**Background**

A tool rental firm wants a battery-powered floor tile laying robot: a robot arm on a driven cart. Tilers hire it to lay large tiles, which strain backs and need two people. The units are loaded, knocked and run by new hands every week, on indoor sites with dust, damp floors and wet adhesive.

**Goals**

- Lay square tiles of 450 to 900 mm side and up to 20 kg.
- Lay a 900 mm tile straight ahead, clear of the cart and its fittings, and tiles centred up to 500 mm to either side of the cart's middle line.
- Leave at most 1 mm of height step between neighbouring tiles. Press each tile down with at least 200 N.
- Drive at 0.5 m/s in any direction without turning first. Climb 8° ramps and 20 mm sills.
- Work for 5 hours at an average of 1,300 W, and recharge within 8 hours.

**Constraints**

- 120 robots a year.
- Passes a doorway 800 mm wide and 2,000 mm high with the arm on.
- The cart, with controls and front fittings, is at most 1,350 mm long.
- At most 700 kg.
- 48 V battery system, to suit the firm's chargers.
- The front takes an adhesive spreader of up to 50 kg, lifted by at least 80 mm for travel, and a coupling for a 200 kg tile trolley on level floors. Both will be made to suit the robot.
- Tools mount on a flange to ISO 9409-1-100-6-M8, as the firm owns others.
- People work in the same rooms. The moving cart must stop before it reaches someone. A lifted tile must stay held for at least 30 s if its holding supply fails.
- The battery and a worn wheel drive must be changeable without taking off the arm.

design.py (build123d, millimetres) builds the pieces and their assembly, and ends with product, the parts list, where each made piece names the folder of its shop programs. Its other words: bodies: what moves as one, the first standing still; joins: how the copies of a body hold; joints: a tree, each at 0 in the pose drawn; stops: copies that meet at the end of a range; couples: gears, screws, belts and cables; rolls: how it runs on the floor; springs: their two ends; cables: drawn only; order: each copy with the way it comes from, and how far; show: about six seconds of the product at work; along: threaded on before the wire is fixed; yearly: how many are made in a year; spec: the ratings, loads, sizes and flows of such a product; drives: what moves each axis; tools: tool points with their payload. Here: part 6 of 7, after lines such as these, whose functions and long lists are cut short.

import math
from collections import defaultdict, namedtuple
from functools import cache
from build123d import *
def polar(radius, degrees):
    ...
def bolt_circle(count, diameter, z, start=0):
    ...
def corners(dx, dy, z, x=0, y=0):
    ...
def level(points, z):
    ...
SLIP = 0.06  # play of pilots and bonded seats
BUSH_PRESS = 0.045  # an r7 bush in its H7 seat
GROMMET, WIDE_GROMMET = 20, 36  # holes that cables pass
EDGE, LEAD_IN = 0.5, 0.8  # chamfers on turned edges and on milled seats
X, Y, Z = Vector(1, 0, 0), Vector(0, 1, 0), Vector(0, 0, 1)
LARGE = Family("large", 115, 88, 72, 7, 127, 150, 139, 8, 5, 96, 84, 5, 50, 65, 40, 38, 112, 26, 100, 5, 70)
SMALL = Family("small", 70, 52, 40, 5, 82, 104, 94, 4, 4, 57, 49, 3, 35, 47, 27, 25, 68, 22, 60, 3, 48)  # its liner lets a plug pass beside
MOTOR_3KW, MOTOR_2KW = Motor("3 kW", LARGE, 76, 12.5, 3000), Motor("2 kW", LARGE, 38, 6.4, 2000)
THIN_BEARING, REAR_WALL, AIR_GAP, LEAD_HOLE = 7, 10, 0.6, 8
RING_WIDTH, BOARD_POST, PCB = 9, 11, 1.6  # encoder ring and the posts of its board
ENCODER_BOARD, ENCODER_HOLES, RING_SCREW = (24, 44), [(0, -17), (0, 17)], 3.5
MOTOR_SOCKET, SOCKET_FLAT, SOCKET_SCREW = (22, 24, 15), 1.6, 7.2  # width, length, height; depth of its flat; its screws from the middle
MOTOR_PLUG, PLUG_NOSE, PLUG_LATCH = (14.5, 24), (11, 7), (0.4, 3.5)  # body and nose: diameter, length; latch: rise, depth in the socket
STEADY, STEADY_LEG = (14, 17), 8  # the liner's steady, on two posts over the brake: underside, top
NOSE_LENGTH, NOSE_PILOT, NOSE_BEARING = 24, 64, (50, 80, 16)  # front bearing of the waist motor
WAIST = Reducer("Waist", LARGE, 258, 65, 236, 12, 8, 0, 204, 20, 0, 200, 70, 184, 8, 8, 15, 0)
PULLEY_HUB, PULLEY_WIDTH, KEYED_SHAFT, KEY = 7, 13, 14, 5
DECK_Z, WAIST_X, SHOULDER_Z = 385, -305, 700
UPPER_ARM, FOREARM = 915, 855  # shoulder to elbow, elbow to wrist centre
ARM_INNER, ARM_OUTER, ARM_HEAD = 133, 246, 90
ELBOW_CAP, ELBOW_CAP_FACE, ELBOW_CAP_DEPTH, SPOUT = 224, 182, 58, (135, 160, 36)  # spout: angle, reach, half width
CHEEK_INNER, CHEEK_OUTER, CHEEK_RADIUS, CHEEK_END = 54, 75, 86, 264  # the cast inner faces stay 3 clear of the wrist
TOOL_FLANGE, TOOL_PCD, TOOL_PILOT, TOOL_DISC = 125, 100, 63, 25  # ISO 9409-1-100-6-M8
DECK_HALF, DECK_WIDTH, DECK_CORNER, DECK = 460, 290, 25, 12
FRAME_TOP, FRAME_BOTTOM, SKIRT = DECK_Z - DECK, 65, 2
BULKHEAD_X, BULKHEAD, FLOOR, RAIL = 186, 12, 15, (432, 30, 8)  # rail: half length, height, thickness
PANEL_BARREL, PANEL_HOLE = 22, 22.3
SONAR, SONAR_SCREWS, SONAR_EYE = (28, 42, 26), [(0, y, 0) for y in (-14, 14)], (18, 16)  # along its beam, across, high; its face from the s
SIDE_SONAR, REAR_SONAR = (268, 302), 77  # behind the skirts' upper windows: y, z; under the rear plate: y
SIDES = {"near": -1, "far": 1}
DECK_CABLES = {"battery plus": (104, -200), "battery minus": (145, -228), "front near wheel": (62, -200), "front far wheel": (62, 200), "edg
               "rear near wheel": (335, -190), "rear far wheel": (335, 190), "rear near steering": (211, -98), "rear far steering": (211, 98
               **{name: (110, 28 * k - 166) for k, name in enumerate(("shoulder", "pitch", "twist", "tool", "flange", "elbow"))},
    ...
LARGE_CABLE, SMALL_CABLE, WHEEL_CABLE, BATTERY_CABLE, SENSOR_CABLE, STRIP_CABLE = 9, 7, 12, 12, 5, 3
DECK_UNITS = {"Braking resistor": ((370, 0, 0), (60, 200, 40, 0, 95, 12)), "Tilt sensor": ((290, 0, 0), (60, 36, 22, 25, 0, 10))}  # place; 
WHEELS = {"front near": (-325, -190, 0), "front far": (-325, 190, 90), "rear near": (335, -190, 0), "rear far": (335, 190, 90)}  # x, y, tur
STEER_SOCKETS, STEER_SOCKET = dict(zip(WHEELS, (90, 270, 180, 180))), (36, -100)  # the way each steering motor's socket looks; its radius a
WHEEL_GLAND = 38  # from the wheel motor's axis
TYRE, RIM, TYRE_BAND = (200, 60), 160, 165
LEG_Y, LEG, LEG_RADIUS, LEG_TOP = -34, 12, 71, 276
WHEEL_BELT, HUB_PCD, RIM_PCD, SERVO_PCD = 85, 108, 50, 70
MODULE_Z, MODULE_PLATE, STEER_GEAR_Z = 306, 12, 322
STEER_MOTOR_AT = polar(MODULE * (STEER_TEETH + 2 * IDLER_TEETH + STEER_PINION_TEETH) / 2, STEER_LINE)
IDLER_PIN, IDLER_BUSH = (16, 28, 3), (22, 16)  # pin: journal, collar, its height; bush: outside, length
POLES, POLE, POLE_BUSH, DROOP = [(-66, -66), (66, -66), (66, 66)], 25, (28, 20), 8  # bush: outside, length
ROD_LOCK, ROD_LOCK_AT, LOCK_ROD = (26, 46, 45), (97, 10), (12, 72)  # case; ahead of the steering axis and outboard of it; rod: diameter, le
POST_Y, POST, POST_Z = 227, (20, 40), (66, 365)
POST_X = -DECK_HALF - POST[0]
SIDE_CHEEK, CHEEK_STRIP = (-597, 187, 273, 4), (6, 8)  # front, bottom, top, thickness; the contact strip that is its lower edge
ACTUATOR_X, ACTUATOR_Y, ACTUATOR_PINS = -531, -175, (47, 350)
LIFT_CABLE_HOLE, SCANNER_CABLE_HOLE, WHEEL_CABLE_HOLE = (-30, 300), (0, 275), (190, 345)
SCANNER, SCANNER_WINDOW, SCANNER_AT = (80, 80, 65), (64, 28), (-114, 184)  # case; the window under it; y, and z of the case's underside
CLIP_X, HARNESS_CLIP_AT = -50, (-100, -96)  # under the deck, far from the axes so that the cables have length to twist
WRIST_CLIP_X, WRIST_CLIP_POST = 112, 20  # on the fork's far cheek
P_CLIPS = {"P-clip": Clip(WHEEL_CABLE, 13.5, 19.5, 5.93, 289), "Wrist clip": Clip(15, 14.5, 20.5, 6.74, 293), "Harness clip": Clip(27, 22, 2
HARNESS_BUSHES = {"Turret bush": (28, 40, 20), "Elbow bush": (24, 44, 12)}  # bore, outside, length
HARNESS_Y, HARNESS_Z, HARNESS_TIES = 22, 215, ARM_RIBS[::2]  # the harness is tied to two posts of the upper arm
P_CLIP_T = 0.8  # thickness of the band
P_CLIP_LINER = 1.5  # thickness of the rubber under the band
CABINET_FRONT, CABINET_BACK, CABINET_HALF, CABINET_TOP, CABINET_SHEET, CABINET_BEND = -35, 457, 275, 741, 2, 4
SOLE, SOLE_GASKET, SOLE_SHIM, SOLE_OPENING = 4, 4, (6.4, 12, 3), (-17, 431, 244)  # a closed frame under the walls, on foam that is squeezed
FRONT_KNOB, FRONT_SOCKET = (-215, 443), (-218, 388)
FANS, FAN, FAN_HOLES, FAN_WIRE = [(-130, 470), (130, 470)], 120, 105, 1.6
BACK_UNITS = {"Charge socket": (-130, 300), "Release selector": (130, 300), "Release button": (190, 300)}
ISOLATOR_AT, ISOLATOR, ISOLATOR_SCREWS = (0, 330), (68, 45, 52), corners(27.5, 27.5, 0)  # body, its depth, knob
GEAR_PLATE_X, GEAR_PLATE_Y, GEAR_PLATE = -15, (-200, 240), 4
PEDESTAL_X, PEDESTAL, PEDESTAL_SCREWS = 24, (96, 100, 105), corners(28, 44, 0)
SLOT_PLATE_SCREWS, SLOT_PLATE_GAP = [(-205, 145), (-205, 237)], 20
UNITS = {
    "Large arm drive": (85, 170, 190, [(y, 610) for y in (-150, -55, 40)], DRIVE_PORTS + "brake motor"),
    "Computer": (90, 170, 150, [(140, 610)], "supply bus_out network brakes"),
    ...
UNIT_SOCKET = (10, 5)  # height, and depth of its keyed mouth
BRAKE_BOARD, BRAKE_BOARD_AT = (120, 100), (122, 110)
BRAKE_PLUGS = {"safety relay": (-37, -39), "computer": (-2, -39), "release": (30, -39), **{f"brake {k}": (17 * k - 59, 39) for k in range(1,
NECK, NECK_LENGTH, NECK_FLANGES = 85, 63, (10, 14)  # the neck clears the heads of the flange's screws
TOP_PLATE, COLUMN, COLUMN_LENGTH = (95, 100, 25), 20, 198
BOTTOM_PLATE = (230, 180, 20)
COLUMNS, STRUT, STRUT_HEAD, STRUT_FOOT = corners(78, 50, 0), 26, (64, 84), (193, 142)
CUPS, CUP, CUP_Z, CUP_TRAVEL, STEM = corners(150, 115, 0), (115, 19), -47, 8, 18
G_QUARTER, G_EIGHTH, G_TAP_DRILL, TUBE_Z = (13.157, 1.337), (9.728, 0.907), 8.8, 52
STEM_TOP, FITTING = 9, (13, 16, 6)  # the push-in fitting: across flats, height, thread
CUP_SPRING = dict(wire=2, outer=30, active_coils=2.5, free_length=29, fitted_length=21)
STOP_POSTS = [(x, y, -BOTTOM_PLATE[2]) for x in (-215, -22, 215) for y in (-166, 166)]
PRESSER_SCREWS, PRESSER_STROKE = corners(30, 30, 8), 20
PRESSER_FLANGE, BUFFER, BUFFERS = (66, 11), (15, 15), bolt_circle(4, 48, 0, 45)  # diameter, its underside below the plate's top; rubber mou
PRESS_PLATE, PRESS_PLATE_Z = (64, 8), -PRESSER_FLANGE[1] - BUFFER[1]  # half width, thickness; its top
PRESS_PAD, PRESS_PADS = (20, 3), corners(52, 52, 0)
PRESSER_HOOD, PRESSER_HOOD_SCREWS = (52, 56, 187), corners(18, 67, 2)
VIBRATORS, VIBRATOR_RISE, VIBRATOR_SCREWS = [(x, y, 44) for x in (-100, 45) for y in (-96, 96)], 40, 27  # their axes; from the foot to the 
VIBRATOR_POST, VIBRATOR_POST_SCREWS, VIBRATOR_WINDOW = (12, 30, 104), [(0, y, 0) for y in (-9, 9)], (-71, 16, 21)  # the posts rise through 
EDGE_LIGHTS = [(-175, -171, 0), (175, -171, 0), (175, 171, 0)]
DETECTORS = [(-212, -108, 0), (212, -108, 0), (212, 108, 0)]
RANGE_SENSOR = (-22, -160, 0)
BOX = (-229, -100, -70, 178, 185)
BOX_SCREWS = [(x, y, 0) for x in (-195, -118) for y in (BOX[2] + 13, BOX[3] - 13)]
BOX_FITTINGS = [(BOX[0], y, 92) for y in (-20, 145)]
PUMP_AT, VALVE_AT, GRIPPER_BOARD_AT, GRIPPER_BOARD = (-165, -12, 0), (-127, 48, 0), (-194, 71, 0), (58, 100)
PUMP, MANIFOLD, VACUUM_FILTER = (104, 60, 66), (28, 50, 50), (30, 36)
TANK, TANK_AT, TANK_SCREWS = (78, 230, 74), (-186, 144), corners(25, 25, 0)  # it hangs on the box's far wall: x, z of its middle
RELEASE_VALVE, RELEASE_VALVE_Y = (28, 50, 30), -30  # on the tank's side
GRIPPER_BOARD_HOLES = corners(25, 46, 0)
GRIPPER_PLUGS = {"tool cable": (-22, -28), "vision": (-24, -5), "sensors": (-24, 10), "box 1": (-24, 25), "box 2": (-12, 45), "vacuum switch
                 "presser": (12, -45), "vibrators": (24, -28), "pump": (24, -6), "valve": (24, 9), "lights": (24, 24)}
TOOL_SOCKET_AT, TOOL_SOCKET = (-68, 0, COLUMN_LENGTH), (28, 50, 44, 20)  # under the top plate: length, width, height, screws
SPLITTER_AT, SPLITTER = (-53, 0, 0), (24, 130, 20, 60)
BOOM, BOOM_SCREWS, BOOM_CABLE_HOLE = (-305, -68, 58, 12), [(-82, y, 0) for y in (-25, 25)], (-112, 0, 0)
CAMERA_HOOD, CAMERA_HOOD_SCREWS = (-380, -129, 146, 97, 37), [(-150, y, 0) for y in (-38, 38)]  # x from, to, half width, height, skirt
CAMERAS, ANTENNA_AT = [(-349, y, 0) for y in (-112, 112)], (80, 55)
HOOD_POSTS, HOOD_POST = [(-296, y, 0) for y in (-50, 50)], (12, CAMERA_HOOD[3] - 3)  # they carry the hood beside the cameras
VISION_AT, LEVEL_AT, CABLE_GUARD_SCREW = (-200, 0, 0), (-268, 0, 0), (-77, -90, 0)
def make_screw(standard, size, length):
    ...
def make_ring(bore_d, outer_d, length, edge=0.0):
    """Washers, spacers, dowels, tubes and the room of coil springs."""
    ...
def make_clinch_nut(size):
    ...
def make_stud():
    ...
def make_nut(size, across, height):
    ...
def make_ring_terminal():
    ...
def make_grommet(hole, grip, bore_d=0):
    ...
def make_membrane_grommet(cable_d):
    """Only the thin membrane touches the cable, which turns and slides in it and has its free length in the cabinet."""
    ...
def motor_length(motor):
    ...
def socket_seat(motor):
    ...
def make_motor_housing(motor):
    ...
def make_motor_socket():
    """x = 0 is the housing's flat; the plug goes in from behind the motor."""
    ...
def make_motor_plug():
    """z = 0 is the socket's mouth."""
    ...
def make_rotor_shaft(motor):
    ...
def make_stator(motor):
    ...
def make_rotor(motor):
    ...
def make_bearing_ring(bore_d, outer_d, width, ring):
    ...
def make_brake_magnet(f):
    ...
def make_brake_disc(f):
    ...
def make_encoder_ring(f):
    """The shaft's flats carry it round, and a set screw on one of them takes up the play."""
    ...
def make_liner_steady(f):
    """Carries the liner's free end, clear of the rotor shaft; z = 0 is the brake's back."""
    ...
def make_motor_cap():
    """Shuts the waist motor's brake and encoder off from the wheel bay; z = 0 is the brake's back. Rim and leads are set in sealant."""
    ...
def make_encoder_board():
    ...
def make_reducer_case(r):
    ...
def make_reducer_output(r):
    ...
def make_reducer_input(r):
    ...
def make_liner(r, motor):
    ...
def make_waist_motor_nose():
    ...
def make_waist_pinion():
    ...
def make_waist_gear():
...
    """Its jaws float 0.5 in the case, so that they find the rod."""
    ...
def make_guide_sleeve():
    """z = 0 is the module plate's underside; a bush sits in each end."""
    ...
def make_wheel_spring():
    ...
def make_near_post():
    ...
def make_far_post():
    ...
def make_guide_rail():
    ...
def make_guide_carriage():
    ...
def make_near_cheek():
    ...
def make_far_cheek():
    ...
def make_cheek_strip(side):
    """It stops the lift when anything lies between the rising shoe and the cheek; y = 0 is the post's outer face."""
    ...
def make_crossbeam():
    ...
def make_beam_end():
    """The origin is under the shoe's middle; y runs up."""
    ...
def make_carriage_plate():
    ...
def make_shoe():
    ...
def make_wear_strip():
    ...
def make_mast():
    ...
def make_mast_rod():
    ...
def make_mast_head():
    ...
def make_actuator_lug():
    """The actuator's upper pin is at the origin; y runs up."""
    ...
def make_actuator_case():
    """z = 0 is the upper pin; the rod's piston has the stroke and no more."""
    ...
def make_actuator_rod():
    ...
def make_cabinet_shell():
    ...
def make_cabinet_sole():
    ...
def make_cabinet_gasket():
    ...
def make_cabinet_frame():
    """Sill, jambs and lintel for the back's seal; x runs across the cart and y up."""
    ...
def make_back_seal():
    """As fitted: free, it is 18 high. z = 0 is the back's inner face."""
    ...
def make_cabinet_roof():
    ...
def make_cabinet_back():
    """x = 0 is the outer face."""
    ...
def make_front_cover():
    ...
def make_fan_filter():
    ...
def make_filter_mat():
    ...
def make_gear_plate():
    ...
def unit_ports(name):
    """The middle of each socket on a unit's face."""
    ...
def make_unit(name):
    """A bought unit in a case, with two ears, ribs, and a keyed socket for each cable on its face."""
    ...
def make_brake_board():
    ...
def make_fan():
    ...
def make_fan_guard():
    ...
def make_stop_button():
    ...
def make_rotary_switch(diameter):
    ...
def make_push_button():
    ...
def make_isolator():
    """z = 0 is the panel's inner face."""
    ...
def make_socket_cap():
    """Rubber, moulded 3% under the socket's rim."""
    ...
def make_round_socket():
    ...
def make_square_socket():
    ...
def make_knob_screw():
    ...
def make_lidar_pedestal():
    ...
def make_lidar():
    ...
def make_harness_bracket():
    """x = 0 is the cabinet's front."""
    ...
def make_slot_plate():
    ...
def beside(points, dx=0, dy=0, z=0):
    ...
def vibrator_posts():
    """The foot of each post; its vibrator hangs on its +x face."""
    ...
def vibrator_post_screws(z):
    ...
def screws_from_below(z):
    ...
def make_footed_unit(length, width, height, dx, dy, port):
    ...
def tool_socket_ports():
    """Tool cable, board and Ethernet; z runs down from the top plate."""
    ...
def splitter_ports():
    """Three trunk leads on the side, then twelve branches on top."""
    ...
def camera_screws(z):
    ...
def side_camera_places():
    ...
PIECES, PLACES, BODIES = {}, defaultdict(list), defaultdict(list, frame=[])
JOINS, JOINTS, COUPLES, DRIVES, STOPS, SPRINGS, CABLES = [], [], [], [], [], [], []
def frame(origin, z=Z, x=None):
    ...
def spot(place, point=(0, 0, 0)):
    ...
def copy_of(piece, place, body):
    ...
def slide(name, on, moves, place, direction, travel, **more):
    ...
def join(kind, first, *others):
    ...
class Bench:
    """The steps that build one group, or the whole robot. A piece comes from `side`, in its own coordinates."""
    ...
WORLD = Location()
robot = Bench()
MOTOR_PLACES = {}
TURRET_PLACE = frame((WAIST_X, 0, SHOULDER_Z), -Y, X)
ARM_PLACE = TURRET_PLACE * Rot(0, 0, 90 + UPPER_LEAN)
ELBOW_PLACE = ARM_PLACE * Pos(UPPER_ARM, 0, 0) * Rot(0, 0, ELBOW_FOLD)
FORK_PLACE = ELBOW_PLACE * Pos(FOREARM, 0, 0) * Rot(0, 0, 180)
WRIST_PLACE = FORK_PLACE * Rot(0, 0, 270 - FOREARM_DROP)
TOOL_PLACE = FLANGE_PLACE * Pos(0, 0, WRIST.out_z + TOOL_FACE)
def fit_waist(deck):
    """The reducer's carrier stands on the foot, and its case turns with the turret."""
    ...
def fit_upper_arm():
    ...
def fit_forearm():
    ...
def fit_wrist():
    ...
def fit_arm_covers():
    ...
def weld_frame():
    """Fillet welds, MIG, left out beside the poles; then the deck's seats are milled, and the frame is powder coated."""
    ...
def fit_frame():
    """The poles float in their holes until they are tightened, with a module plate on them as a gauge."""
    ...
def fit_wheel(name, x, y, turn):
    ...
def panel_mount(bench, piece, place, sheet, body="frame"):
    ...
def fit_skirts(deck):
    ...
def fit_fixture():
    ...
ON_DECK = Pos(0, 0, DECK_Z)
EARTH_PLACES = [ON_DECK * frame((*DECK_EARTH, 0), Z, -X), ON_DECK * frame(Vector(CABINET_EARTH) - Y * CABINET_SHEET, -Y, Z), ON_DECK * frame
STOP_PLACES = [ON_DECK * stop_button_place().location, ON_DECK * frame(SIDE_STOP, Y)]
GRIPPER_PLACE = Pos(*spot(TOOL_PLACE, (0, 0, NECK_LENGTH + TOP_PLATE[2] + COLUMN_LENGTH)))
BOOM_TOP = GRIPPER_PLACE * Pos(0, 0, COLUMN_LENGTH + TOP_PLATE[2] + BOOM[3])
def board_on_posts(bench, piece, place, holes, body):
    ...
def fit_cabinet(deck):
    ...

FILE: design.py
def fit_gripper():
    g, body, under = GRIPPER_PLACE, "gripper", -BOTTOM_PLATE[2]
    join("press", "Tool flange-1", *robot.several("Dowel 8x20", TOOL_PLACE, [(*polar(TOOL_PCD / 2, 90), -10)], Z, body, 20))
    robot.put("Gripper neck", TOOL_PLACE, body, Z, 40)
    robot.screws(8, 22, TOOL_PLACE, bolt_circle(6, TOOL_PCD, NECK_FLANGES[0]), Z, body)

    cage, top = Bench("gripper cage"), COLUMN_LENGTH + TOP_PLATE[2]
    cage.put("Top plate", g * Pos(0, 0, COLUMN_LENGTH), body)
    cage.put("Tool socket", g * frame(TOOL_SOCKET_AT, -Z, X), body, Z, 30)
    cage.screws(4, 16, g, beside([TOOL_SOCKET_AT], 0, TOOL_SOCKET[3], COLUMN_LENGTH - 6), -Z, body)
    cage.step([copy_of("Column", g * Pos(*p), body) for p in COLUMNS], g, -Z, 30)
    struts = []
    for head, foot in zip(corners(*STRUT_HEAD, COLUMN_LENGTH), corners(*STRUT_FOOT, 0)):
        along = (Vector(head) - Vector(foot)).normalized()
        struts.append(copy_of("Strut", g * frame((Vector(head) + Vector(foot)) / 2, along, (along * along.Z - Z).normalized()), body))
    cage.step(struts, g, -Z, 30)
    cage.screws(6, 25, g, level(COLUMNS + corners(*STRUT_HEAD, 0), top - 10), Z, body)
    cage.put("Cable guard", g * Pos(-71, 0, top), body, Z, 20)
    cage.screws(5, 12, g, level([CABLE_GUARD_SCREW], top + 3), Z, body)

    head, (_, rear, _, high, _) = Bench("camera head"), CAMERA_HOOD
    hood = head.put("Camera hood", BOOM_TOP, body)
    head.clinch(5, BOOM_TOP, level(CAMERA_HOOD_SCREWS, 3), Z, hood, body)
    for piece in ("Camera", "Ring light"):
        head.step([copy_of(piece, BOOM_TOP * Pos(x, y, high - 3), body) for x, y, _ in CAMERAS], g, -Z, 60)
    head.screws(4, 8, BOOM_TOP, camera_screws(high), Z, body, "ISO7380")
    for x, y, z in side_camera_places():
        join("glue", hood, head.put("Side camera", BOOM_TOP * frame((x, y, z), Y * math.copysign(1, y), X), body, Z, 10))
    head.grommets(GROMMET, 3, BOOM_TOP, [(rear, 0, 35)], X, body)
    panel_mount(head, "Antenna", BOOM_TOP * frame((rear, *ANTENNA_AT), X, Y), 3, body)
    boom = Bench("boom")
    boom.put("Boom", BOOM_TOP * Pos(0, 0, -BOOM[3]), body)
    boom.grommets(GROMMET, BOOM[3], BOOM_TOP, [BOOM_CABLE_HOLE], Z, body)
    for piece, place in (("Vision unit", VISION_AT), ("Level sensor", LEVEL_AT)):
        boom.put(piece, BOOM_TOP * Pos(*place), body, Z, 20)
    boom.several("Hood post", BOOM_TOP, HOOD_POSTS, Z, body, 20)
    boom.screws(4, 20, BOOM_TOP, beside([VISION_AT, LEVEL_AT], 0, 30, -BOOM[3]) + level(HOOD_POSTS, -BOOM[3]), -Z, body)
    boom.take(head, g, Z, 110)
    boom.screws(5, 18, BOOM_TOP, level(CAMERA_HOOD_SCREWS, -BOOM[3]), -Z, body)
    boom.screws(4, 12, BOOM_TOP, level(HOOD_POSTS, high), Z, body, "ISO7380")
    cage.take(boom, g, Z, 120)
    cage.screws(8, 25, BOOM_TOP, BOOM_SCREWS, Z, body)
    robot.bring(cage, path=[[0, 0, -5], [-330, 0, 0]])
    robot.screws(8, 35, g, bolt_circle(6, TOOL_PCD, COLUMN_LENGTH, 30), -Z, body)

    base = Bench("gripper base")
    plate = base.put("Bottom plate", g, body)
    base.several("Stop post", g, STOP_POSTS, -Z, body, 20)
    for k, place in enumerate(CUPS, 1):
        cup_body, cup_top = f"cup {k}", CUP_Z + CUP[1]
        join("press", plate, bush := base.put("Cup bush", g * frame(place, -Z), body, -Z, 40))
        stem = base.put("Cup stem", g * Pos(*place), cup_body, Z, 50)
        base.put("Tube fitting", g * Pos(*place) * Pos(0, 0, STEM_TOP), cup_body, Z, 20)
        base.put("Cup seal", g * Pos(*place) * Pos(0, 0, cup_top), cup_body, -Z, 30)
        spring = base.put("Cup spring", g * Pos(*place) * Pos(0, 0, cup_top), cup_body, -Z, 40)
        cup = base.put("Suction cup", g * Pos(*place) * Pos(0, 0, CUP_Z), cup_body, -Z, 30)
        slide(cup_body, body, cup_body, g * Pos(*place), Z, [0, CUP_TRAVEL])
        STOPS.extend({"joint": cup_body, "at": end, "between": pair} for end, pair in ((0, [stem, bush]), (CUP_TRAVEL, [cup, plate])))
        SPRINGS.append({"copy": spring, "from": [cup_body, spot(g, (*place[:2], cup_top))], "to": [body, spot(g, (*place[:2], cup_top + CUP_SPRING["fitted_length"]))]})
    by = base.unit([("Presser case", body), ("Presser rod", "presser")], g, Z, 60)
    base.screws(6, 20, g, PRESSER_SCREWS, Z, body)
    press_place, thick = g * Pos(0, 0, PRESS_PLATE_Z), PRESS_PLATE[1]
    base.several("Rubber mount", g, level(BUFFERS, -PRESSER_FLANGE[1]), -Z, "presser", 20)
    sprung = Bench("press plate")
    press = sprung.put("Press plate", press_place, "presser")
    sprung.step([copy_of("Vibrator post", g * post, "presser") for post in vibrator_posts()], g, Z, 20)
    sprung.screws(5, 20, press_place, vibrator_post_screws(-thick), -Z, "presser", "ISO10642")
    base.take(sprung, g, -Z, 130)
    base.screws(4, 12, press_place, level(BUFFERS, -thick), -Z, "presser", "ISO10642")
    for post in vibrator_posts():
        foot = g * post * frame((VIBRATOR_POST[0] / 2, 0, VIBRATORS[0][2] - PRESS_PLATE_Z), X, Z)
        base.put("Vibrator", foot, "presser", X, 80)
        base.screws(4, 16, foot, beside([(0, 0, 0)], VIBRATOR_SCREWS, z=6), Z, "presser")
    join("glue", press, *base.several("Press pad", press_place, level(PRESS_PADS, -thick), -Z, "presser", 10))
    slide("presser", body, "presser", g, -Z, [0, PRESSER_STROKE])
    STOPS.extend({"joint": "presser", "at": end, "between": by} for end in (0, PRESSER_STROKE))
    DRIVES.append({"joint": "presser", "by": by, "rated": 250, "peak": 400, "speed": 20})
    for piece, places in (("Vacuum pump", [PUMP_AT]), ("Cup manifold", [VALVE_AT]), ("Splitter", [SPLITTER_AT]), ("Edge light", EDGE_LIGHTS), ("Range sensor", [RANGE_SENSOR]), ("Height detector", DETECTORS)):
        base.step([copy_of(piece, g * Pos(*p), body) for p in places], g, Z, 60)
    base.screws(4, 16, g, beside([PUMP_AT], 46, z=6) + beside([VALVE_AT], 0, 20, 6) + beside([SPLITTER_AT], 0, SPLITTER[3], 6), Z, body)
    base.step([copy_of("Presser hood", g * Rot(0, 0, turn), body) for turn in (0, 180)], g, Z, 170)
    base.screws(4, 10, g, PRESSER_HOOD_SCREWS, Z, body)
    base.put("Vacuum filter", g * Pos(*VALVE_AT) * Pos(0, 0, MANIFOLD[2]), body, Z, 30)
    base.screws(4, 25, g, screws_from_below(under), -Z, body)
    board_on_posts(base, "Gripper board", g * Pos(*GRIPPER_BOARD_AT), GRIPPER_BOARD_HOLES, body)
    robot.take(base, g, -Z, 200)
    robot.screws(6, 30, g, level(COLUMNS + corners(*STRUT_FOOT, 0), under), -Z, body)

    box = Bench("equipment box")
    box.clinch(4, g, level(BOX_SCREWS, 2), Z, box.put("Equipment box", g, body), body)
    box.grommets(GROMMET, 2, g, [(CUPS[0][0], BOX[2], TUBE_Z)], -Y, body)
    for p in BOX_FITTINGS:
        panel_mount(box, "Box socket", g * frame(p, -X, Y), 2, body)
    box.put("Vacuum tank", tank := g * Pos(TANK_AT[0], BOX[3] - 2, TANK_AT[1]), body, X, 100)
    box.screws(4, 10, tank, [(x, 2, z) for x, z, _ in TANK_SCREWS], Y, body, "ISO7380")
    box.put("Release valve", valve := g * frame((TANK_AT[0] + TANK[0] / 2, RELEASE_VALVE_Y, TANK_AT[1]), X, Y), body, Z, 30)
    box.screws(4, 14, valve, beside([(0, 0, 0)], 0, 20, 6), Z, body)
    robot.take(box, g, -X, 160)
    robot.screws(4, 25, g, level(BOX_SCREWS, under), -Z, body)


# ---- The order of assembly
deck = weld_frame()
fit_frame()
fit_waist(deck)
for name, place in WHEELS.items():
    fit_wheel(name, *place)
fit_cabinet(deck)
fit_fixture()
fit_skirts(deck)
fit_upper_arm()
fit_forearm()
fit_wrist()
fit_arm_covers()
fit_gripper()


# ======== Cables and tubes
# The looms are laced with ties, and the leads to the cabinet's back hang in a loop that lets it be set aside; neither is drawn
HYBRID, POWER, SIGNAL, EARTH, AIR = "#d96a14 rubber", "#b01c14 rubber", "black rubber", "#8fb820 rubber", "clear"
UNDER_DECK, OVER_BATTERY = 351, 342  # the cables lie between battery and deck


def on(body, place, *points):
    return [(body, Vector(spot(place, p))) for p in points]


def cable(d, finish, route, bend=3.3):
    """A cable along straight runs through (body, point); each corner is bent to `bend` diameters."""
    runs = [b - a for (_, a), (_, b) in zip(route, route[1:])]
    ways = [run.normalized() for run in runs]
    legs = [0, *[bend * d * math.tan(math.radians(a.get_angle(b)) / 2) for a, b in zip(ways, ways[1:])], 0]
    room = [min(1, (run.length - 0.5) / max(a + b, 1e-6)) for run, a, b in zip(runs, legs, legs[1:])]
    through = [(*route[0], ways[0])]
    for k, (body, corner) in enumerate(route[1:-1], 1):
        leg = legs[k] * min(room[k - 1:k + 1])
        through += [(body, corner - ways[k - 1] * leg, ways[k - 1])] * (leg > 0.5) + [(body, corner + ways[k] * leg, ways[k])]
    through.append((*route[-1], ways[-1]))
    CABLES.append({"d": d, "finish": finish, "through": [[body, [round(v, 2) for v in p], [round(v, 4) for v in along]] for body, p, along in through]})


def strand(route, offset):
    """A route that keeps beside another; `offset` is square to its first run."""
    ways, offset, beside_it = [(b - a).normalized() for (_, a), (_, b) in zip(route, route[1:])], Vector(offset), []
    for (body, corner), a, b in zip(route, ways[:1] + ways, ways + ways[-1:]):
        mitre = offset - a * (offset.dot(b) / (1 + a.dot(b)))
        offset = mitre - b * mitre.dot(b)
        beside_it.append((body, corner + mitre))
    return beside_it


def socket(name, port, k=0, loom=240):
    """The way from a socket of a unit in the cabinet out to the loom."""
    _, _, deep, places, _ = UNITS[name]
    y, z = (a + b for a, b in zip(places[k], unit_ports(name)[port]))
    return on("frame", ON_DECK, (GEAR_PLATE_X + GEAR_PLATE + deep - UNIT_SOCKET[1], y, z), (loom, y, z))


def below_deck(name, loom=240, above=24, below=UNDER_DECK):
    """From the loom through a cable's grommet in the deck."""
    x, y = DECK_CABLES[name]
    return on("frame", ON_DECK, *[(loom, y, above)] * (loom != x), (x, y, above), (x, y, below - DECK_Z))


def clipped(name):
    """The height of a bundle's middle over the foot of its clip."""
    return P_CLIPS[name].d / 2 + P_CLIP_LINER + P_CLIP_T


def motor_leads(axis, behind):
    """The last run of a motor's cable, from `behind` its socket; and the leads from the socket to the brake and to each encoder board."""
    motor, place, body = MOTOR_PLACES[axis]
    f, seat, back = motor.family, socket_seat(motor), motor_length(motor)
    r, mouth, board = seat.X + MOTOR_SOCKET[2] / 2, seat.Z + MOTOR_SOCKET[1] / 2, back + f.brake_length + BOARD_POST - 1.5
    hug, edge = max(f.brake / 2 + 1, f.ring / 2 + 18), f.ring / 2 + ENCODER_BOARD[0] / 2
    lap, high = (f.brake / 2 + 4, back + 4) if f is SMALL else (f.brake / 2 - 2, board - 2)
    out = lambda y: [(seat.X + 1, y, mouth), (seat.X + 1, y, back + 3)] + [(hug - 1, y, back + 14)] * (f is LARGE)
    cable(1.6, SIGNAL, on(body, place, (seat.X + 1, -7, mouth), (seat.X + 1, -7, back + 4), (math.sqrt(f.brake ** 2 / 4 - 49), -7, back + 12)))
    cable(1.8, SIGNAL, on(body, place, *out(-9.5), (hug - 1, -9.5, board), (edge, -9.5, board)))
    cable(1.8, SIGNAL, on(body, place, *out(9.5), *[(hug - 1, 9.5, high)] * (f is LARGE), *[(*polar(lap, a), high) for a in (45, 90, 135)], (-hug + 1, 9.5, high), *[(-hug + 1, 9.5, board)] * (f is SMALL), (-edge, 9.5, board)))
    return on(body, place, (r, 0, mouth + behind), (r, 0, mouth + MOTOR_PLUG[1]))

def wire_arm():
    near, top, (clip_x, clip_y), clip_z = pitch_motor_x(), ARM_OUTER + ELBOW_CAP_DEPTH - 12, HARNESS_CLIP_AT, FRAME_TOP - clipped("Harness clip")
    cheek = -CHEEK_OUTER - WRIST_CLIP_POST - clipped("Wrist clip")
    sections = [
        on("frame", WORLD, (clip_x + 40, clip_y, clip_z), (clip_x - 30, clip_y, clip_z), (-190, clip_y, 349), (-220, clip_y, 347), (WAIST_X, -62, 322), (WAIST_X, 0, 322)) + on("turret", TURRET_PLACE, (0, -110, 0), (0, -110, -90)),
        on("turret", TURRET_PLACE, (0, -58, -178), (0, 0, -178)) + on("upper arm", ARM_PLACE, (0, 0, HARNESS_Z), (200, HARNESS_Y, HARNESS_Z), (760, HARNESS_Y, HARNESS_Z)),
        on("upper arm", ARM_PLACE, (UPPER_ARM - 56, 52, HARNESS_Z), (UPPER_ARM - 56, 52, top), (UPPER_ARM, 0, top)) + on("elbow", ELBOW_PLACE, (0, 0, 50)),
        on("elbow", ELBOW_PLACE, (-58, 0, 50), (-58, 0, 0)) + on("forearm", FORK_PLACE, (360, 0, 0)),
        on("forearm", FORK_PLACE, (300, 0, 0), (near + 26, 0, -42), (near - 6, 0, cheek), (0, 0, cheek)) + on("wrist", WRIST_PLACE, (0, 0, -12)),
    ]
    trunk, ends = sum(sections, []), [sum(map(len, sections[:k + 1])) for k in range(5)]
    (x, _, z), _ = tool_socket_ports()[0]
    tails = [
        ("shoulder", "Large arm drive", 1, (9.2, 150), 0, on("turret", TURRET_PLACE, (68, -62, -150)) + motor_leads("shoulder", 56)),
        ("elbow", "Large arm drive", 2, (9.2, 270), 1, on("upper arm", ARM_PLACE, (800, 10, 205), (UPPER_ARM - 50, -56, 205), (UPPER_ARM - 50, -56, 282)) + motor_leads("elbow", 50)),
        ("twist", "Small arm drive", 0, (8.1, 30), 2, on("elbow", ELBOW_PLACE, (-35, 45, 48)) + motor_leads("twist", 61)),
        ("pitch", "Small arm drive", 1, (4.05, 210), 3, on("forearm", FORK_PLACE, (300, 0, 6)) + motor_leads("pitch", 46)),
        ("flange", "Small arm drive", 2, (4.05, 330), 4, motor_leads("flange", 62)),
        ("tool", "Tool terminal", 0, (4.05, 90), 4, on("wrist", WRIST_PLACE, (22, 0, 0)) + on("gripper", GRIPPER_PLACE, (0, 0, COLUMN_LENGTH - z), (TOOL_SOCKET_AT[0] + x - 4, 0, COLUMN_LENGTH - z))),
    ]
    for name, unit, k, lay, section, tail in tails:
        start = socket(unit, "tool" if name == "tool" else "motor", k, 250) + below_deck(name, 250)
        cable(LARGE_CABLE if unit == "Large arm drive" else SMALL_CABLE, HYBRID, start + strand(trunk, (0, *polar(*lay)))[:ends[section]] + tail)
    cable(LARGE_CABLE, HYBRID, socket("Large arm drive", "motor", 0, 265) + below_deck("waist", 265) + on("frame", WORLD, (-140, 60, UNDER_DECK), (-140, 60, 225)) + motor_leads("waist", 54))


def wire_cart():
    past_waist = lambda lane: on("frame", WORLD, (-100, 86 + lane, UNDER_DECK), (-215, 86 + lane, UNDER_DECK), (-290, 54 + lane, UNDER_DECK))
    for k, (name, (x, y, turn)) in enumerate(WHEELS.items()):
        plug = on(f"{name} fork", WORLD, (x, y, TYRE[0] / 2 + wheel_motor_y() + WHEEL_GLAND - 5))
        motor = Pos(*spot_on(x, y, turn, STEER_MOTOR_AT), MODULE_Z) * Rot(0, 0, STEER_SOCKETS[name]) * Pos(STEER_SOCKET[0], 0, 0)
        if x > 0:  # straight down the steering axis
            wheel = below_deck(f"{name} wheel", x, 200)[:1]
            steering = below_deck(f"{name} steering", DECK_CABLES[f"{name} steering"][0], 230, 360) + on(f"{name} module", motor, (0, 0, 20))
        else:
            high = FRAME_TOP - clipped("P-clip")
            wheel = below_deck(f"{name} wheel", 275, 40, OVER_BATTERY) + on("frame", WORLD, (10, y, OVER_BATTERY), (CLIP_X + 20, y, high), (CLIP_X - 20, y, high), (-170, y, UNDER_DECK), (-205, y, UNDER_DECK), (-260, y, high), (x, y, high))
            steering = below_deck(f"{name} steering", 211) + past_waist(20 * (y > 0)) + on("frame", WORLD, (-350, 35, UNDER_DECK)) * (y < 0) + on("frame", motor, (0, 0, UNDER_DECK - MODULE_Z))
        cable(WHEEL_CABLE, HYBRID, socket("Wheel drive", "wheel", k, 275) + wheel + plug)
        cable(LARGE_CABLE, HYBRID, socket("Wheel drive", "steering", k, 211) + steering + on(f"{name} module", motor, (0, 0, STEER_SOCKET[1] - 5)))
    y, z = LIFT_CABLE_HOLE
    cable(SENSOR_CABLE, SIGNAL, socket("Lift drive", "motor") + below_deck("lift") + past_waist(10)
          + on("frame", WORLD, (-345, 50, 335), (-400, y, z), (-500, y, z), (ACTUATOR_X + 31, -120, 275), (ACTUATOR_X + 31, ACTUATOR_Y + 14, 275)))
    for k, ((name, (x, y, _)), (lock_x, lock_y)) in enumerate(zip(WHEELS.items(), lock_places())):
        side, high = math.copysign(1, y), MODULE_Z + MODULE_PLATE + ROD_LOCK[2] - 8
        if x > 0:
            run = below_deck(f"{name} lock", lock_x, 150, high) + on(f"{name} module", WORLD, (lock_x, lock_y - side * ROD_LOCK[1] / 2, high))
        else:
            run = (below_deck(f"{name} lock", 205, 28, OVER_BATTERY) + on("frame", WORLD, (-130, y - 10 * side, OVER_BATTERY), (-170, y - 6 * side, 339), (-208, y - 6 * side, 339), (-240, y - 22 * side, high), (x - 30, y - 22 * side, high))
                   + on(f"{name} module", WORLD, (x - 60, lock_y - 14 * side, high), (lock_x + ROD_LOCK[0] / 2, lock_y - 14 * side, high)))
        cable(SENSOR_CABLE, SIGNAL, socket("Wheel drive", "lock", k, 205) + run)


def link(d, finish, start, end):
    cable(d, finish, start + end[::-1])


def patch(d, finish, loom, start, end):
    """A cable between two sockets, each given as (unit, port) or (unit, port, copy)."""
    link(d, finish, socket(*start, loom=loom), socket(*end, loom=loom))


def on_back(place, depth, dy=0):
    """The way from a terminal of a unit on the cabinet's back."""
    return on("frame", ON_DECK, (CABINET_BACK - depth, place[0] + dy, place[1]), (320, place[0] + dy, place[1]))


def brake_plug(name):
    y, z = (a + b for a, b in zip(BRAKE_BOARD_AT, BRAKE_PLUGS[name]))
    return on("frame", ON_DECK, (GEAR_PLATE_X + GEAR_PLATE + BOARD_POST + 8, y, z), (225, y, z))


ARM_DRIVES = [(name, k) for name in ("Large arm drive", "Small arm drive") for k in range(3)]


def wire_power():
    pack = lambda x, name: on("frame", WORLD, (x, -249, FRAME_BOTTOM + FLOOR + 215), (x, -249, OVER_BATTERY), (x + 48, -249, OVER_BATTERY)) + below_deck(name, 290, 55, OVER_BATTERY)[::-1]
    stud = lambda side: on_back(ISOLATOR_AT, CABINET_SHEET + ISOLATOR[1] + 20, side * ISOLATOR[0] / 4)
    link(BATTERY_CABLE, POWER, pack(0, "battery plus"), socket("Main fuse", "in", loom=290))
    link(BATTERY_CABLE, POWER, socket("Main fuse", "out", loom=305), stud(-1))
    link(BATTERY_CABLE, POWER, stud(1), socket("Contactor", "in", loom=280))
    patch(BATTERY_CABLE, POWER, 120, ("Contactor", "out"), ("Contactor", "in", 1))
    patch(BATTERY_CABLE, POWER, 265, ("Contactor", "out", 1), ("Arm supply", "plus"))
    link(BATTERY_CABLE, SIGNAL, pack(36, "battery minus"), socket("Fuse block", "minus", loom=290))
    patch(BATTERY_CABLE, SIGNAL, 262, ("Fuse block", "minus_out"), ("Arm supply", "minus"))
    for d, start, port in ((BATTERY_CABLE, ("Contactor", "tap", 1), "switched"), (7, ("Contactor", "tap"), "isolated"), (7, ("Main fuse", "tap"), "battery")):
        patch(d, POWER, 220, start, ("Fuse block", port))
    link(9, POWER, socket("Fuse block", "charge", loom=300), on_back(BACK_UNITS["Charge socket"], 22))
    for k in range(len(WHEELS)):
        patch(9, POWER, 170, ("Fuse block", f"wheel_{k + 1}"), ("Wheel drive", "supply", k))
    for k, (name, copy) in enumerate(ARM_DRIVES, 1):
        patch(7, POWER, 232, ("Arm supply", f"drive_{k}"), (name, "supply", copy))
    for k, place in enumerate(EARTH_PLACES, 1):
        link(4, EARTH, socket("Earth bar", f"earth_{k}", loom=230), on("frame", place, (20, 0, 3.2), (45, 0, 3.2), (70, 0, 40)))
    patch(4, EARTH, 235, ("Earth bar", "supply"), ("Arm supply", "earth"))
    patch(7, POWER, 180, ("Fuse block", "converter"), ("Converter", "in"))
    patch(7, POWER, 150, ("Converter", "out"), ("Circuit breaker", "in"))
    for port, name in (("computer", "Computer"), ("safety", "Safety controller"), ("relay", "Safety relay"), ("network", "Network switch"), ("tool", "Tool terminal")):
        patch(7 if port == "relay" else 5, SIGNAL, 185, ("Circuit breaker", port), (name, "supply"))
    for k, (y, z) in enumerate(FANS, 1):
        x, low = CABINET_BACK - CABINET_SHEET - 12, z - FAN / 2
        link(3, SIGNAL, on("frame", ON_DECK, (x, y, low), (x, y, low - 25), (360, y, low - 25)), socket("Circuit breaker", f"fan_{k}", loom=310))


def wire_control():
    drives = ARM_DRIVES[2::-1] + ARM_DRIVES[3:] + [("Wheel drive", k) for k in range(len(WHEELS))] + [("Lift drive", 0)]
    patch(5, SIGNAL, 165, ("Computer", "bus_out"), ("Safety controller", "bus_in"))
    for (before, i), (name, k) in zip([("Safety controller", 0)] + drives, drives):
        for chain in ("bus", "control"):
            patch(5, SIGNAL, max(UNITS[before][2], UNITS[name][2]) + 15, (before, f"{chain}_out", i), (name, f"{chain}_in", k))
    for k, (name, copy) in enumerate(ARM_DRIVES, 1):
        link(3, SIGNAL, brake_plug(f"brake {k}"), socket(name, "brake", copy, 225))
    link(5, SIGNAL, socket("Computer", "brakes", loom=225), brake_plug("computer"))
    patch(5, SIGNAL, 195, ("Computer", "network"), ("Network switch", "computer"))
    patch(5, SIGNAL, 135, ("Network switch", "tool"), ("Tool terminal", "network"))
    for y, end in ((-3, ("Network switch", "lidar")), (3, ("Circuit breaker", "lidar"))):
        link(5, SIGNAL, on("frame", ON_DECK, (PEDESTAL_X, y, CABINET_TOP + PEDESTAL[2]), (PEDESTAL_X, y, CABINET_TOP - 26), (240, y, CABINET_TOP - 26)), socket(*end))
    for (y, z), depth, end in ((FRONT_KNOB, 42, ("Safety controller", "mode")), (FRONT_SOCKET, 30, ("Network switch", "service"))):
        link(4, SIGNAL, on("frame", ON_DECK, (CABINET_FRONT + depth, y, z), (280, y, z)), socket(*end, loom=280))


def wire_stop_circuit():
    for k, place in enumerate(STOP_PLACES, 1):
        link(4, SIGNAL, on("frame", place, (0, 0, -45), (0, 0, -70)), socket("Safety controller", f"stop_{k}", loom=160))
    x, _ = DECK_CABLES["edge"]
    link(STRIP_CABLE, SIGNAL, socket("Safety controller", "edge", loom=x) + below_deck("edge", x, 60, 330), on("frame", WORLD, (x, DECK_WIDTH + 2.5, FRAME_TOP), (x, DECK_WIDTH + 2.5, 330)))
    guard = lambda name, loom, below: socket("Safety controller", name.replace(" ", "_"), loom=loom) + below_deck(name, loom, 85 if name.startswith("back") else 28, below)
    for name, place in sonar_places().items():
        (x, y), tail = DECK_CABLES[name], on("frame", place, (-34, 0, 14), (SONAR_EYE[0] - SONAR[0], 0, 14))
        if name.startswith("front"):
            side, (hole, _) = math.copysign(1, y), WHEEL_CABLE_HOLE
            run = guard(name, 206, OVER_BATTERY) + on("frame", WORLD, (-90, y, OVER_BATTERY), (-165, side * (hole + 6), 339), (-212, side * (hole + 6), 339), (-212, side * (hole + 12), SIDE_SONAR[1]))
        else:
            run, tail = guard(name, 212 if name.startswith("rear") else 330, tail[0][1].Z), tail[1:]
        cable(SENSOR_CABLE, SIGNAL, run + tail)
    (y, z), post = SCANNER_CABLE_HOLE, POST_X - STRIP_CABLE / 2 - 0.5
    forward = lambda name, dy, dz: guard(name, 206, OVER_BATTERY) + on("frame", WORLD, (-120, 40 + dy, OVER_BATTERY + dz), (-172, 74 + dy / 2, 300 + dz), (-290, 74 + dy / 2, 300 + dz), (-365, y + dy, z + dz), (-DECK_HALF - 14, y + dy, z + dz))
    cable(SENSOR_CABLE, SIGNAL, forward("scanner", 0, -3) + on("frame", WORLD, (-DECK_HALF - 20, SCANNER_AT[0] + 60, SCANNER_AT[1] + 30), (-DECK_HALF - 20, SCANNER_AT[0] + SCANNER[1] / 2, SCANNER_AT[1] + 30)))
    for name, side in SIDES.items():
        inside, low = side * (POST_Y + POST[1] / 2 - 2), SIDE_CHEEK[1] - CHEEK_STRIP[1] / 2
        cable(STRIP_CABLE, SIGNAL, forward(f"{name} strip", 3 * side, 2.5) + on("frame", WORLD, (-DECK_HALF - 14, side * 190, z + 2.5), (post, side * 200, z - 8), (post, inside, z - 8), (post, inside, low), (post, inside + 2 * side, low)))
    for ((x, y, _), size), d, end in zip(DECK_UNITS.values(), (7, 4), (("Arm supply", "resistor"), ("Safety controller", "tilt"))):
        link(d, SIGNAL, socket(*end, loom=270), on("frame", ON_DECK, (x, y, SLOT_PLATE_GAP + size[2] + 10), (x, y, 120)))
    patch(5, SIGNAL, 200, ("Safety controller", "relay"), ("Safety relay", "input"))
    for k in range(2):
        patch(3, SIGNAL, 140, ("Safety relay", f"coil_{k + 1}"), ("Contactor", "coil", k))
    patch(5, SIGNAL, 140, ("Safety relay", "lift"), ("Lift drive", "supply"))
    patch(5, SIGNAL, 215, ("Safety relay", "tool"), ("Tool terminal", "switched"))
    link(5, SIGNAL, socket("Safety relay", "brakes", loom=225), brake_plug("safety relay"))
    button, selector = BACK_UNITS["Release button"], BACK_UNITS["Release selector"]
    link(4, SIGNAL, socket("Circuit breaker", "release", loom=300), on_back(button, 42, 5))
    link(4, SIGNAL, on_back(button, 42, -5), on_back(selector, 42, 7))
    link(5, SIGNAL, on_back(selector, 42), brake_plug("release"))
    link(4, SIGNAL, on_back(selector, 42, -7), socket("Safety controller", "release", loom=300))


def wire_gripper():
    here = lambda *points: on("gripper", GRIPPER_PLACE, *points)
    plug = lambda name, z: here(*[(GRIPPER_BOARD_AT[0] + GRIPPER_PLUGS[name][0], GRIPPER_BOARD_AT[1] + GRIPPER_PLUGS[name][1], high) for high in (BOARD_POST + 8, z)])
    _, (power, _), (network, _) = [(Vector(TOOL_SOCKET_AT) + Vector(x, y, -z) - out * 4, out) for (x, y, z), out in tool_socket_ports()]
    ports = [Vector(SPLITTER_AT) + Vector(point) - out * 4 for point, out in splitter_ports()]
    link(6, SIGNAL, plug("tool cable", 98) + here((-165, 8, 98), (-112, 0, 98)), here(power, (-112, 0, power.Z)))
    cable(3, SIGNAL, plug("pump", 84) + here((PUMP_AT[0] - 25, PUMP_AT[1], 84), (PUMP_AT[0] - 25, PUMP_AT[1], PUMP[2])))
    valve = Vector(TANK_AT[0] + TANK[0] / 2 + RELEASE_VALVE[2] - 10, RELEASE_VALVE_Y, TANK_AT[1])
    for name, z, dy in (("valve", 90, 3), ("vacuum switch", 93.5, -3)):
        cable(3, SIGNAL, plug(name, z) + here((-150, 20, z), (valve.X, valve.Y + dy, z), (valve.X, valve.Y + dy, valve.Z - 15)))
    for name, z, y in (("presser", 71, 18), ("load cell", 71, 26)):
        cable(4, SIGNAL, plug(name, z) + here((-165, y, z), (-110, y, z - 4), (-75, y - 22, z - 8), (-27.7, y - 22, z - 8)))
    for name, port in zip(("vibrators", "lights", "sensors"), ports):
        cable(4, SIGNAL, plug(name, 76) + here((-150, 16 + port.Y / 2, 76), (-90, port.Y, 76), (-90, port.Y, port.Z), port))
    free = ports[3:]

    def branch(d, *points):
        side = math.copysign(1, points[-1][1])
        port = free.pop(0 if side < 0 else -1)
        lane = (port.X + SPLITTER_AT[0]) / 2 + 18  # between the vibrators' posts
        cable(d, SIGNAL, here(port, port + Z * 18, (lane, side * 72, port.Z + 18), (lane, *points[0][1:]), *points))

    for x, y, z in VIBRATORS:  # in a loop, for the presser's stroke
        port, neck = free.pop(0 if y < 0 else -1), x - math.copysign(VIBRATOR_RISE - 13, x)
        cable(3, SIGNAL, here(port, (port.X, port.Y, 86), (port.X + 14 * (x > 0), math.copysign(66, y), 86)) + on("presser", GRIPPER_PLACE, (neck - math.copysign(8, -x), y - math.copysign(8, y), 90), (neck, y - math.copysign(10, y), z + 12)))
    for x, y, _ in EDGE_LIGHTS:
        branch(2.5, (math.copysign(132, x), math.copysign(134, y), 6), (math.copysign(132, x), y - math.copysign(9, y), 6))
    for x, y, _ in DETECTORS:
        branch(2.5, (math.copysign(168, x), math.copysign(134, y), 3), (x - math.copysign(26, x), y, 3), (x - math.copysign(6.5, x), y, 3))
    branch(3, (RANGE_SENSOR[0], -122, 10), (RANGE_SENSOR[0], RANGE_SENSOR[1] + 18, 10))
    for k, (x, y, z) in enumerate(BOX_FITTINGS, 1):
        cable(3, SIGNAL, plug(f"box {k}", z) + here((x + 38, y - math.copysign(22, y), z), (x + 38, y, z), (x + 22, y, z)))

    boom = lambda *points: on("gripper", BOOM_TOP, *points)
    hole, face = BOOM_CABLE_HOLE[0], VISION_AT[0] + 28
    cable(4, SIGNAL, here(network, (hole, -2.5, network.Z)) + boom((hole, -2.5, 35), (face, -2.5, 35)))
    cable(4, SIGNAL, plug("vision", 103) + here((-150, 22, 103), (-90, 22, 103), (-90, 22, network.Z), (hole, 2.5, network.Z)) + boom((hole, 2.5, 35), (face, 2.5, 35)))
    cable(3, SIGNAL, boom((VISION_AT[0] - 28, 0, 25), (LEVEL_AT[0] + 30, 0, 25)))
    cable(3, SIGNAL, boom((face, ANTENNA_AT[0] - 35, ANTENNA_AT[1]), (-160, ANTENNA_AT[0] - 35, ANTENNA_AT[1]), (-160, *ANTENNA_AT), (CAMERA_HOOD[1] - 14, *ANTENNA_AT)))
    for (cx, cy, _), (sx, sy, sz) in zip(CAMERAS, side_camera_places()):
        start = lambda z: boom((VISION_AT[0] - 28, cy * 0.4, z), (-260, cy * 0.4, z))
        cable(4, SIGNAL, start(64) + boom((-300, cy, 75), (cx + 27, cy, 75)))
        cable(2, SIGNAL, start(58) + boom((cx + 34, cy, 68), (cx + 34, cy, 24), (cx + 39, cy, 18), (cx + 39, cy, 10)))
        cable(2, SIGNAL, start(67) + boom((-300, sy * 0.965, sz), (sx + 10, sy * 0.965, sz), (sx, sy - math.copysign(3, sy), sz)))

    # Each cup has its own tube and flow valve; then come the filter, the release valve, the tank with its check valve, and the pump
    vx, vy, _ = VALVE_AT
    cable(8, AIR, here((*PUMP_AT[:2], PUMP[2] + 10), (*PUMP_AT[:2], TANK_AT[1] - TANK[2] / 2 - 4)))
    cable(8, AIR, here((vx, vy, MANIFOLD[2] + VACUUM_FILTER[1] + 10), (vx, vy, valve.Z), (vx, valve.Y + RELEASE_VALVE[0] / 2, valve.Z)))
    ways = [here((CUPS[0][0], -49, TUBE_Z), (CUPS[0][0], -49, 84), (-152, 0, 84), (-159, vy - 7, 84), (-159, vy - 7, 25), (vx - 14, vy - 7, 25)),
            here((CUPS[1][0], 70, TUBE_Z), (vx - 14, vy + 7, 42)),
            here((CUPS[2][0], -34, TUBE_Z), (vx + 10, -34, TUBE_Z), (vx + 10, 10, 46), (vx + 6, vy - 15, 42)),
            here((CUPS[3][0], 34, TUBE_Z), (-85, 34, TUBE_Z), (vx + 14, vy - 7, 42))]
    for k, ((cx, cy, _), rest) in enumerate(zip(CUPS, ways), 1):
        cable(8, AIR, on(f"cup {k}", GRIPPER_PLACE, (cx, cy, STEM_TOP + 2), (cx, cy, TUBE_Z)) + rest)


wire_arm()
wire_cart()
wire_power()
wire_control()
wire_stop_circuit()
wire_gripper()


def copies(piece, shape):
    return [place * shape for place in PLACES[piece]]


if __name__ == "__main__":
    assembly = Compound(children=[
        *copies("Deck", make_deck()),  # Deck
        *copies("Side rail", make_side_rail()),  # Side rail
        *copies("Front bulkhead", make_front_bulkhead()),  # Front bulkhead
        *copies("Rear bulkhead", make_rear_bulkhead()),  # Rear bulkhead
        *copies("Front plate", make_front_plate()),  # Front plate
        *copies("Rear plate", make_rear_plate()),  # Rear plate
        *copies("Rear web", make_rear_web()),  # Rear web
        *copies("Skirt tab", make_skirt_tab()),  # Skirt tab
        *copies("Battery floor", make_battery_floor()),  # Battery floor
        *copies("Guide pole", make_guide_pole()),  # Guide pole
        *copies("Pole screw", make_screw("ISO7380", 12, 20)),  # Pole screw
        *copies("Lock rod", make_lock_rod()),  # Lock rod
        *copies("Rod lock", make_rod_lock()),  # Rod lock
        *copies("Sonar", make_sonar()),  # Sonar
        *copies("Deck plug", make_screw_plug(30)),  # Deck plug
        *copies("P-clip band", make_p_clip_band("P-clip")),  # P-clip band
        *copies("P-clip liner", make_p_clip_liner("P-clip")),  # P-clip liner
        *copies("Harness clip band", make_p_clip_band("Harness clip")),  # Harness clip band
        *copies("Harness clip liner", make_p_clip_liner("Harness clip")),  # Harness clip liner
        *copies("Wrist clip band", make_p_clip_band("Wrist clip")),  # Wrist clip band
        *copies("Wrist clip liner", make_p_clip_liner("Wrist clip")),  # Wrist clip liner
        *copies("Clip spacer", make_ring(5.3, 12, WRIST_CLIP_POST)),  # Clip spacer
        *copies("Cable tie", make_cable_tie()),  # Cable tie
        *copies("Turret bush", make_ring(*HARNESS_BUSHES["Turret bush"], 1)),  # Turret bush
        *copies("Elbow bush", make_ring(*HARNESS_BUSHES["Elbow bush"], 1)),  # Elbow bush
        *copies("Grommet 36x12", make_grommet(36, 12)),  # Grommet 36x12
        *copies("Cable seal 3", make_grommet(GROMMET, DECK, STRIP_CABLE)),  # Cable seal 3
        *copies("Cable seal 5", make_grommet(GROMMET, DECK, SENSOR_CABLE)),  # Cable seal 5
        *copies("Cable seal 7", make_grommet(GROMMET, DECK, SMALL_CABLE)),  # Cable seal 7
        *copies("Cable seal 9", make_grommet(GROMMET, DECK, LARGE_CABLE)),  # Cable seal 9
        *copies("Cable seal 12", make_grommet(GROMMET, DECK, WHEEL_CABLE)),  # Cable seal 12
        *copies("Membrane grommet 5", make_membrane_grommet(SENSOR_CABLE)),  # Membrane grommet 5
        *copies("Membrane grommet 9", make_membrane_grommet(LARGE_CABLE)),  # Membrane grommet 9
        *copies("Membrane grommet 12", make_membrane_grommet(WHEEL_CABLE)),  # Membrane grommet 12
        *copies("Grommet 20x10", make_grommet(20, 10)),  # Grommet 20x10
        *copies("Battery catch", make_battery_catch()),  # Battery catch
        *copies("Turret", make_turret()),  # Turret
        *copies("Waist ring", make_waist_ring()),  # Waist ring
        *copies("Waist reducer case", make_reducer_case(WAIST)),  # Waist reducer case
        *copies("Waist reducer output", make_reducer_output(WAIST)),  # Waist reducer output
        *copies("Waist reducer input", make_reducer_input(WAIST)),  # Waist reducer input
        *copies("Waist liner", make_liner(WAIST, MOTOR_2KW)),  # Waist liner
        *copies("Liner bush", make_ring(LARGE.liner + 0.3, LARGE.liner + 4 - SLIP, DECK, EDGE)),  # Liner bush
        *copies("Foot", make_foot()),  # Foot
        *copies("Waist gear", make_waist_gear()),  # Waist gear
        *copies("Dowel 8x20", make_ring(0, 8, 20, 0.8)),  # Dowel 8x20
        *copies("Waist motor nose", make_waist_motor_nose()),  # Waist motor nose
        *copies("Waist pinion", make_waist_pinion()),  # Waist pinion
        *copies("Bearing 50x80 inner", make_bearing_ring(*NOSE_BEARING, "inner")),  # Bearing 50x80 inner
        *copies("Bearing 50x80 outer", make_bearing_ring(*NOSE_BEARING, "outer")),  # Bearing 50x80 outer
        *copies("Rotor shaft 2 kW", make_rotor_shaft(MOTOR_2KW)),  # Rotor shaft 2 kW
        *copies("Rotor 2 kW", make_rotor(MOTOR_2KW)),  # Rotor 2 kW
        *copies("Bearing 50x65 inner", make_bearing_ring(LARGE.stub, LARGE.bearing, THIN_BEARING, "inner")),  # Bearing 50x65 inner
        *copies("Bearing 50x65 outer", make_bearing_ring(LARGE.stub, LARGE.bearing, THIN_BEARING, "outer")),  # Bearing 50x65 outer
        *copies("Motor housing 2 kW", make_motor_housing(MOTOR_2KW)),  # Motor housing 2 kW
        *copies("Stator 2 kW", make_stator(MOTOR_2KW)),  # Stator 2 kW
        *copies("Brake magnet large", make_brake_magnet(LARGE)),  # Brake magnet large
        *copies("Brake disc large", make_brake_disc(LARGE)),  # Brake disc large
        *copies("Encoder ring large", make_encoder_ring(LARGE)),  # Encoder ring large
        *copies("Board post", make_ring(3.2, 5, BOARD_POST)),  # Board post
        *copies("Steady post", make_ring(3.2, 6, STEADY[0])),  # Steady post
        *copies("Encoder board", make_encoder_board()),  # Encoder board
        *copies("Motor socket", make_motor_socket()),  # Motor socket
        *copies("Motor plug", make_motor_plug()),  # Motor plug
        *copies("Motor cap", make_motor_cap()),  # Motor cap
        *copies("Liner steady large", make_liner_steady(LARGE)),  # Liner steady large
        *copies("Liner steady small", make_liner_steady(SMALL)),  # Liner steady small
        *copies("Wheel leg", make_wheel_leg()),  # Wheel leg
        *copies("Wheel guard", make_wheel_guard()),  # Wheel guard
        *copies("Turntable", make_turntable()),  # Turntable
        *copies("Hub gear case", make_hub_gear_case()),  # Hub gear case
        *copies("Hub gear output", make_hub_gear_output()),  # Hub gear output
        *copies("Hub gear input", make_keyed_output(LEG + 1 + PULLEY_HUB + PULLEY_WIDTH)),  # Hub gear input
        *copies("Wheel motor case", make_wheel_motor_case()),  # Wheel motor case
        *copies("Wheel motor shaft", make_keyed_output(LEG + 1 + PULLEY_HUB + PULLEY_WIDTH)),  # Wheel motor shaft
        *copies("Washer 5x15", make_ring(5.3, 15, 2)),  # Washer 5x15
        *copies("Wheel rim", make_wheel_rim()),  # Wheel rim
        *copies("Tyre band", make_ring(RIM, TYRE_BAND, TYRE[1])),  # Tyre band
        *copies("Tyre", make_tyre()),  # Tyre
        *copies("Pulley 20T", make_keyed_pulley(20)),  # Pulley 20T
        *copies("Set screw", make_set_screw()),  # Set screw
        *copies("Pulley 40T", make_keyed_pulley(40)),  # Pulley 40T
        *copies("Wheel belt", make_belt(WHEEL_BELT)),  # Wheel belt
        *copies("Wheel cover", make_wheel_cover()),  # Wheel cover
        *copies("Slewing spacer", make_slewing_spacer()),  # Slewing spacer
        *copies("Module plate", make_module_plate()),  # Module plate
        *copies("Guide sleeve", make_guide_sleeve()),  # Guide sleeve

        *copies("Pole bush", make_ring(POLE, POLE_BUSH[0] + BUSH_PRESS, POLE_BUSH[1], 0.3)),  # Pole bush
        *copies("Slewing ring outer", make_slewing_ring(True)),  # Slewing ring outer
        *copies("Slewing ring inner", make_slewing_ring(False)),  # Slewing ring inner
        *copies("Steering motor case", make_steering_motor_case()),  # Steering motor case
        *copies("Steering motor shaft", make_steering_motor_shaft()),  # Steering motor shaft
        *copies("Steering gear", make_steering_gear()),  # Steering gear
        *copies("Idler pin", make_idler_pin()),  # Idler pin
        *copies("Idler gear", make_idler_gear()),  # Idler gear
        *copies("Idler bush", make_ring(IDLER_PIN[0], IDLER_BUSH[0] + BUSH_PRESS, IDLER_BUSH[1], 0.3)),  # Idler bush
        *copies("Steering pinion", make_steering_pinion()),  # Steering pinion
        *copies("Washer 5x20", make_ring(5.3, 20, 1.5)),  # Washer 5x20
        *copies("Gear guard", make_gear_guard()),  # Gear guard
        *copies("Wheel spring", make_wheel_spring()),  # Wheel spring
        *copies("Washer 8x34", make_ring(8.4, 34, 3)),  # Washer 8x34
        *copies("Ring terminal", make_ring_terminal()),  # Ring terminal
        *copies("Gear plate", make_gear_plate()),  # Gear plate
        *copies("Large arm drive", make_unit("Large arm drive")),  # Large arm drive
        *copies("Computer", make_unit("Computer")),  # Computer
        *copies("Small arm drive", make_unit("Small arm drive")),  # Small arm drive
        *copies("Wheel drive", make_unit("Wheel drive")),  # Wheel drive
        *copies("Fuse block", make_unit("Fuse block")),  # Fuse block
        *copies("Earth bar", make_unit("Earth bar")),  # Earth bar
        *copies("Main fuse", make_unit("Main fuse")),  # Main fuse
        *copies("Contactor", make_unit("Contactor")),  # Contactor
        *copies("Safety relay", make_unit("Safety relay")),  # Safety relay
        *copies("Converter", make_unit("Converter")),  # Converter
        *copies("Lift drive", make_unit("Lift drive")),  # Lift drive
        *copies("Network switch", make_unit("Network switch")),  # Network switch
        *copies("Arm supply", make_unit("Arm supply")),  # Arm supply
        *copies("Safety controller", make_unit("Safety controller")),  # Safety controller
        *copies("Tool terminal", make_unit("Tool terminal")),  # Tool terminal
        *copies("Circuit breaker", make_unit("Circuit breaker")),  # Circuit breaker
        *copies("Braking resistor", make_footed_unit(*DECK_UNITS["Braking resistor"][1])),  # Braking resistor
        *copies("Tilt sensor", make_footed_unit(*DECK_UNITS["Tilt sensor"][1])),  # Tilt sensor
        *copies("Brake board", make_brake_board()),  # Brake board
        *copies("Cabinet shell", make_cabinet_shell()),  # Cabinet shell
        *copies("Cabinet roof", make_cabinet_roof()),  # Cabinet roof
        *copies("Cabinet sole", make_cabinet_sole()),  # Cabinet sole
        *copies("Cabinet frame", make_cabinet_frame()),  # Cabinet frame
        *copies("Cabinet gasket", make_cabinet_gasket()),  # Cabinet gasket
        *copies("Sole spacer", make_ring(*SOLE_SHIM)),  # Sole spacer
        *copies("Back seal", make_back_seal()),  # Back seal
        *copies("Front cover", make_front_cover()),  # Front cover
        *copies("Clinch nut M4", make_clinch_nut(4)),  # Clinch nut M4
        *copies("Earth stud", make_stud()),  # Earth stud
        *copies("Earth nut", make_nut(5, 8, 4.7)),  # Earth nut
        *copies("Stop button", make_stop_button()),  # Stop button
        *copies("Panel nut", make_nut(PANEL_BARREL, 27, 4)),  # Panel nut
        *copies("Mode switch", make_rotary_switch(36)),  # Mode switch
        *copies("Service socket", make_square_socket()),  # Service socket
        *copies("Grommet 20x6", make_grommet(20, 6)),  # Grommet 20x6
        *copies("Lidar pedestal", make_lidar_pedestal()),  # Lidar pedestal
        *copies("Lidar", make_lidar()),  # Lidar
        *copies("Harness bracket", make_harness_bracket()),  # Harness bracket
        *copies("Plate spacer", make_ring(4.3, 10, SLOT_PLATE_GAP)),  # Plate spacer
        *copies("Slot plate", make_slot_plate()),  # Slot plate
        *copies("Cabinet back", make_cabinet_back()),  # Cabinet back
        *copies("Clinch nut M5", make_clinch_nut(5)),  # Clinch nut M5
        *copies("Filter mat", make_filter_mat()),  # Filter mat
        *copies("Fan", make_fan()),  # Fan
        *copies("Fan guard", make_fan_guard()),  # Fan guard
        *copies("Isolator", make_isolator()),  # Isolator
        *copies("Charge socket", make_round_socket()),  # Charge socket
        *copies("Socket cap", make_socket_cap()),  # Socket cap
        *copies("Release selector", make_rotary_switch(36)),  # Release selector
        *copies("Release button", make_push_button()),  # Release button
        *copies("Fan filter", make_fan_filter()),  # Fan filter
        *copies("Knob screw", make_knob_screw()),  # Knob screw
        *copies("Crossbeam", make_crossbeam()),  # Crossbeam
        *copies("Near post", make_near_post()),  # Near post
        *copies("Guide rail", make_guide_rail()),  # Guide rail
        *copies("Guide carriage", make_guide_carriage()),  # Guide carriage
        *copies("Beam end", make_beam_end()),  # Beam end
        *copies("Carriage plate", make_carriage_plate()),  # Carriage plate
        *copies("Far post", make_far_post()),  # Far post
        *copies("Shoe", make_shoe()),  # Shoe
        *copies("Wear strip", make_wear_strip()),  # Wear strip
        *copies("Mast", make_mast()),  # Mast
        *copies("Mast rod", make_mast_rod()),  # Mast rod
        *copies("Mast head", make_mast_head()),  # Mast head
        *copies("Actuator lug", make_actuator_lug()),  # Actuator lug
        *copies("Actuator spacer", make_ring(8.4, 16, 13)),  # Actuator spacer
        *copies("Actuator case", make_actuator_case()),  # Actuator case
        *copies("Actuator rod", make_actuator_rod()),  # Actuator rod
        *copies("Near cheek", make_near_cheek()),  # Near cheek
        *copies("Far cheek", make_far_cheek()),  # Far cheek
        *copies("Near cheek strip", make_cheek_strip(-1)),  # Near cheek strip
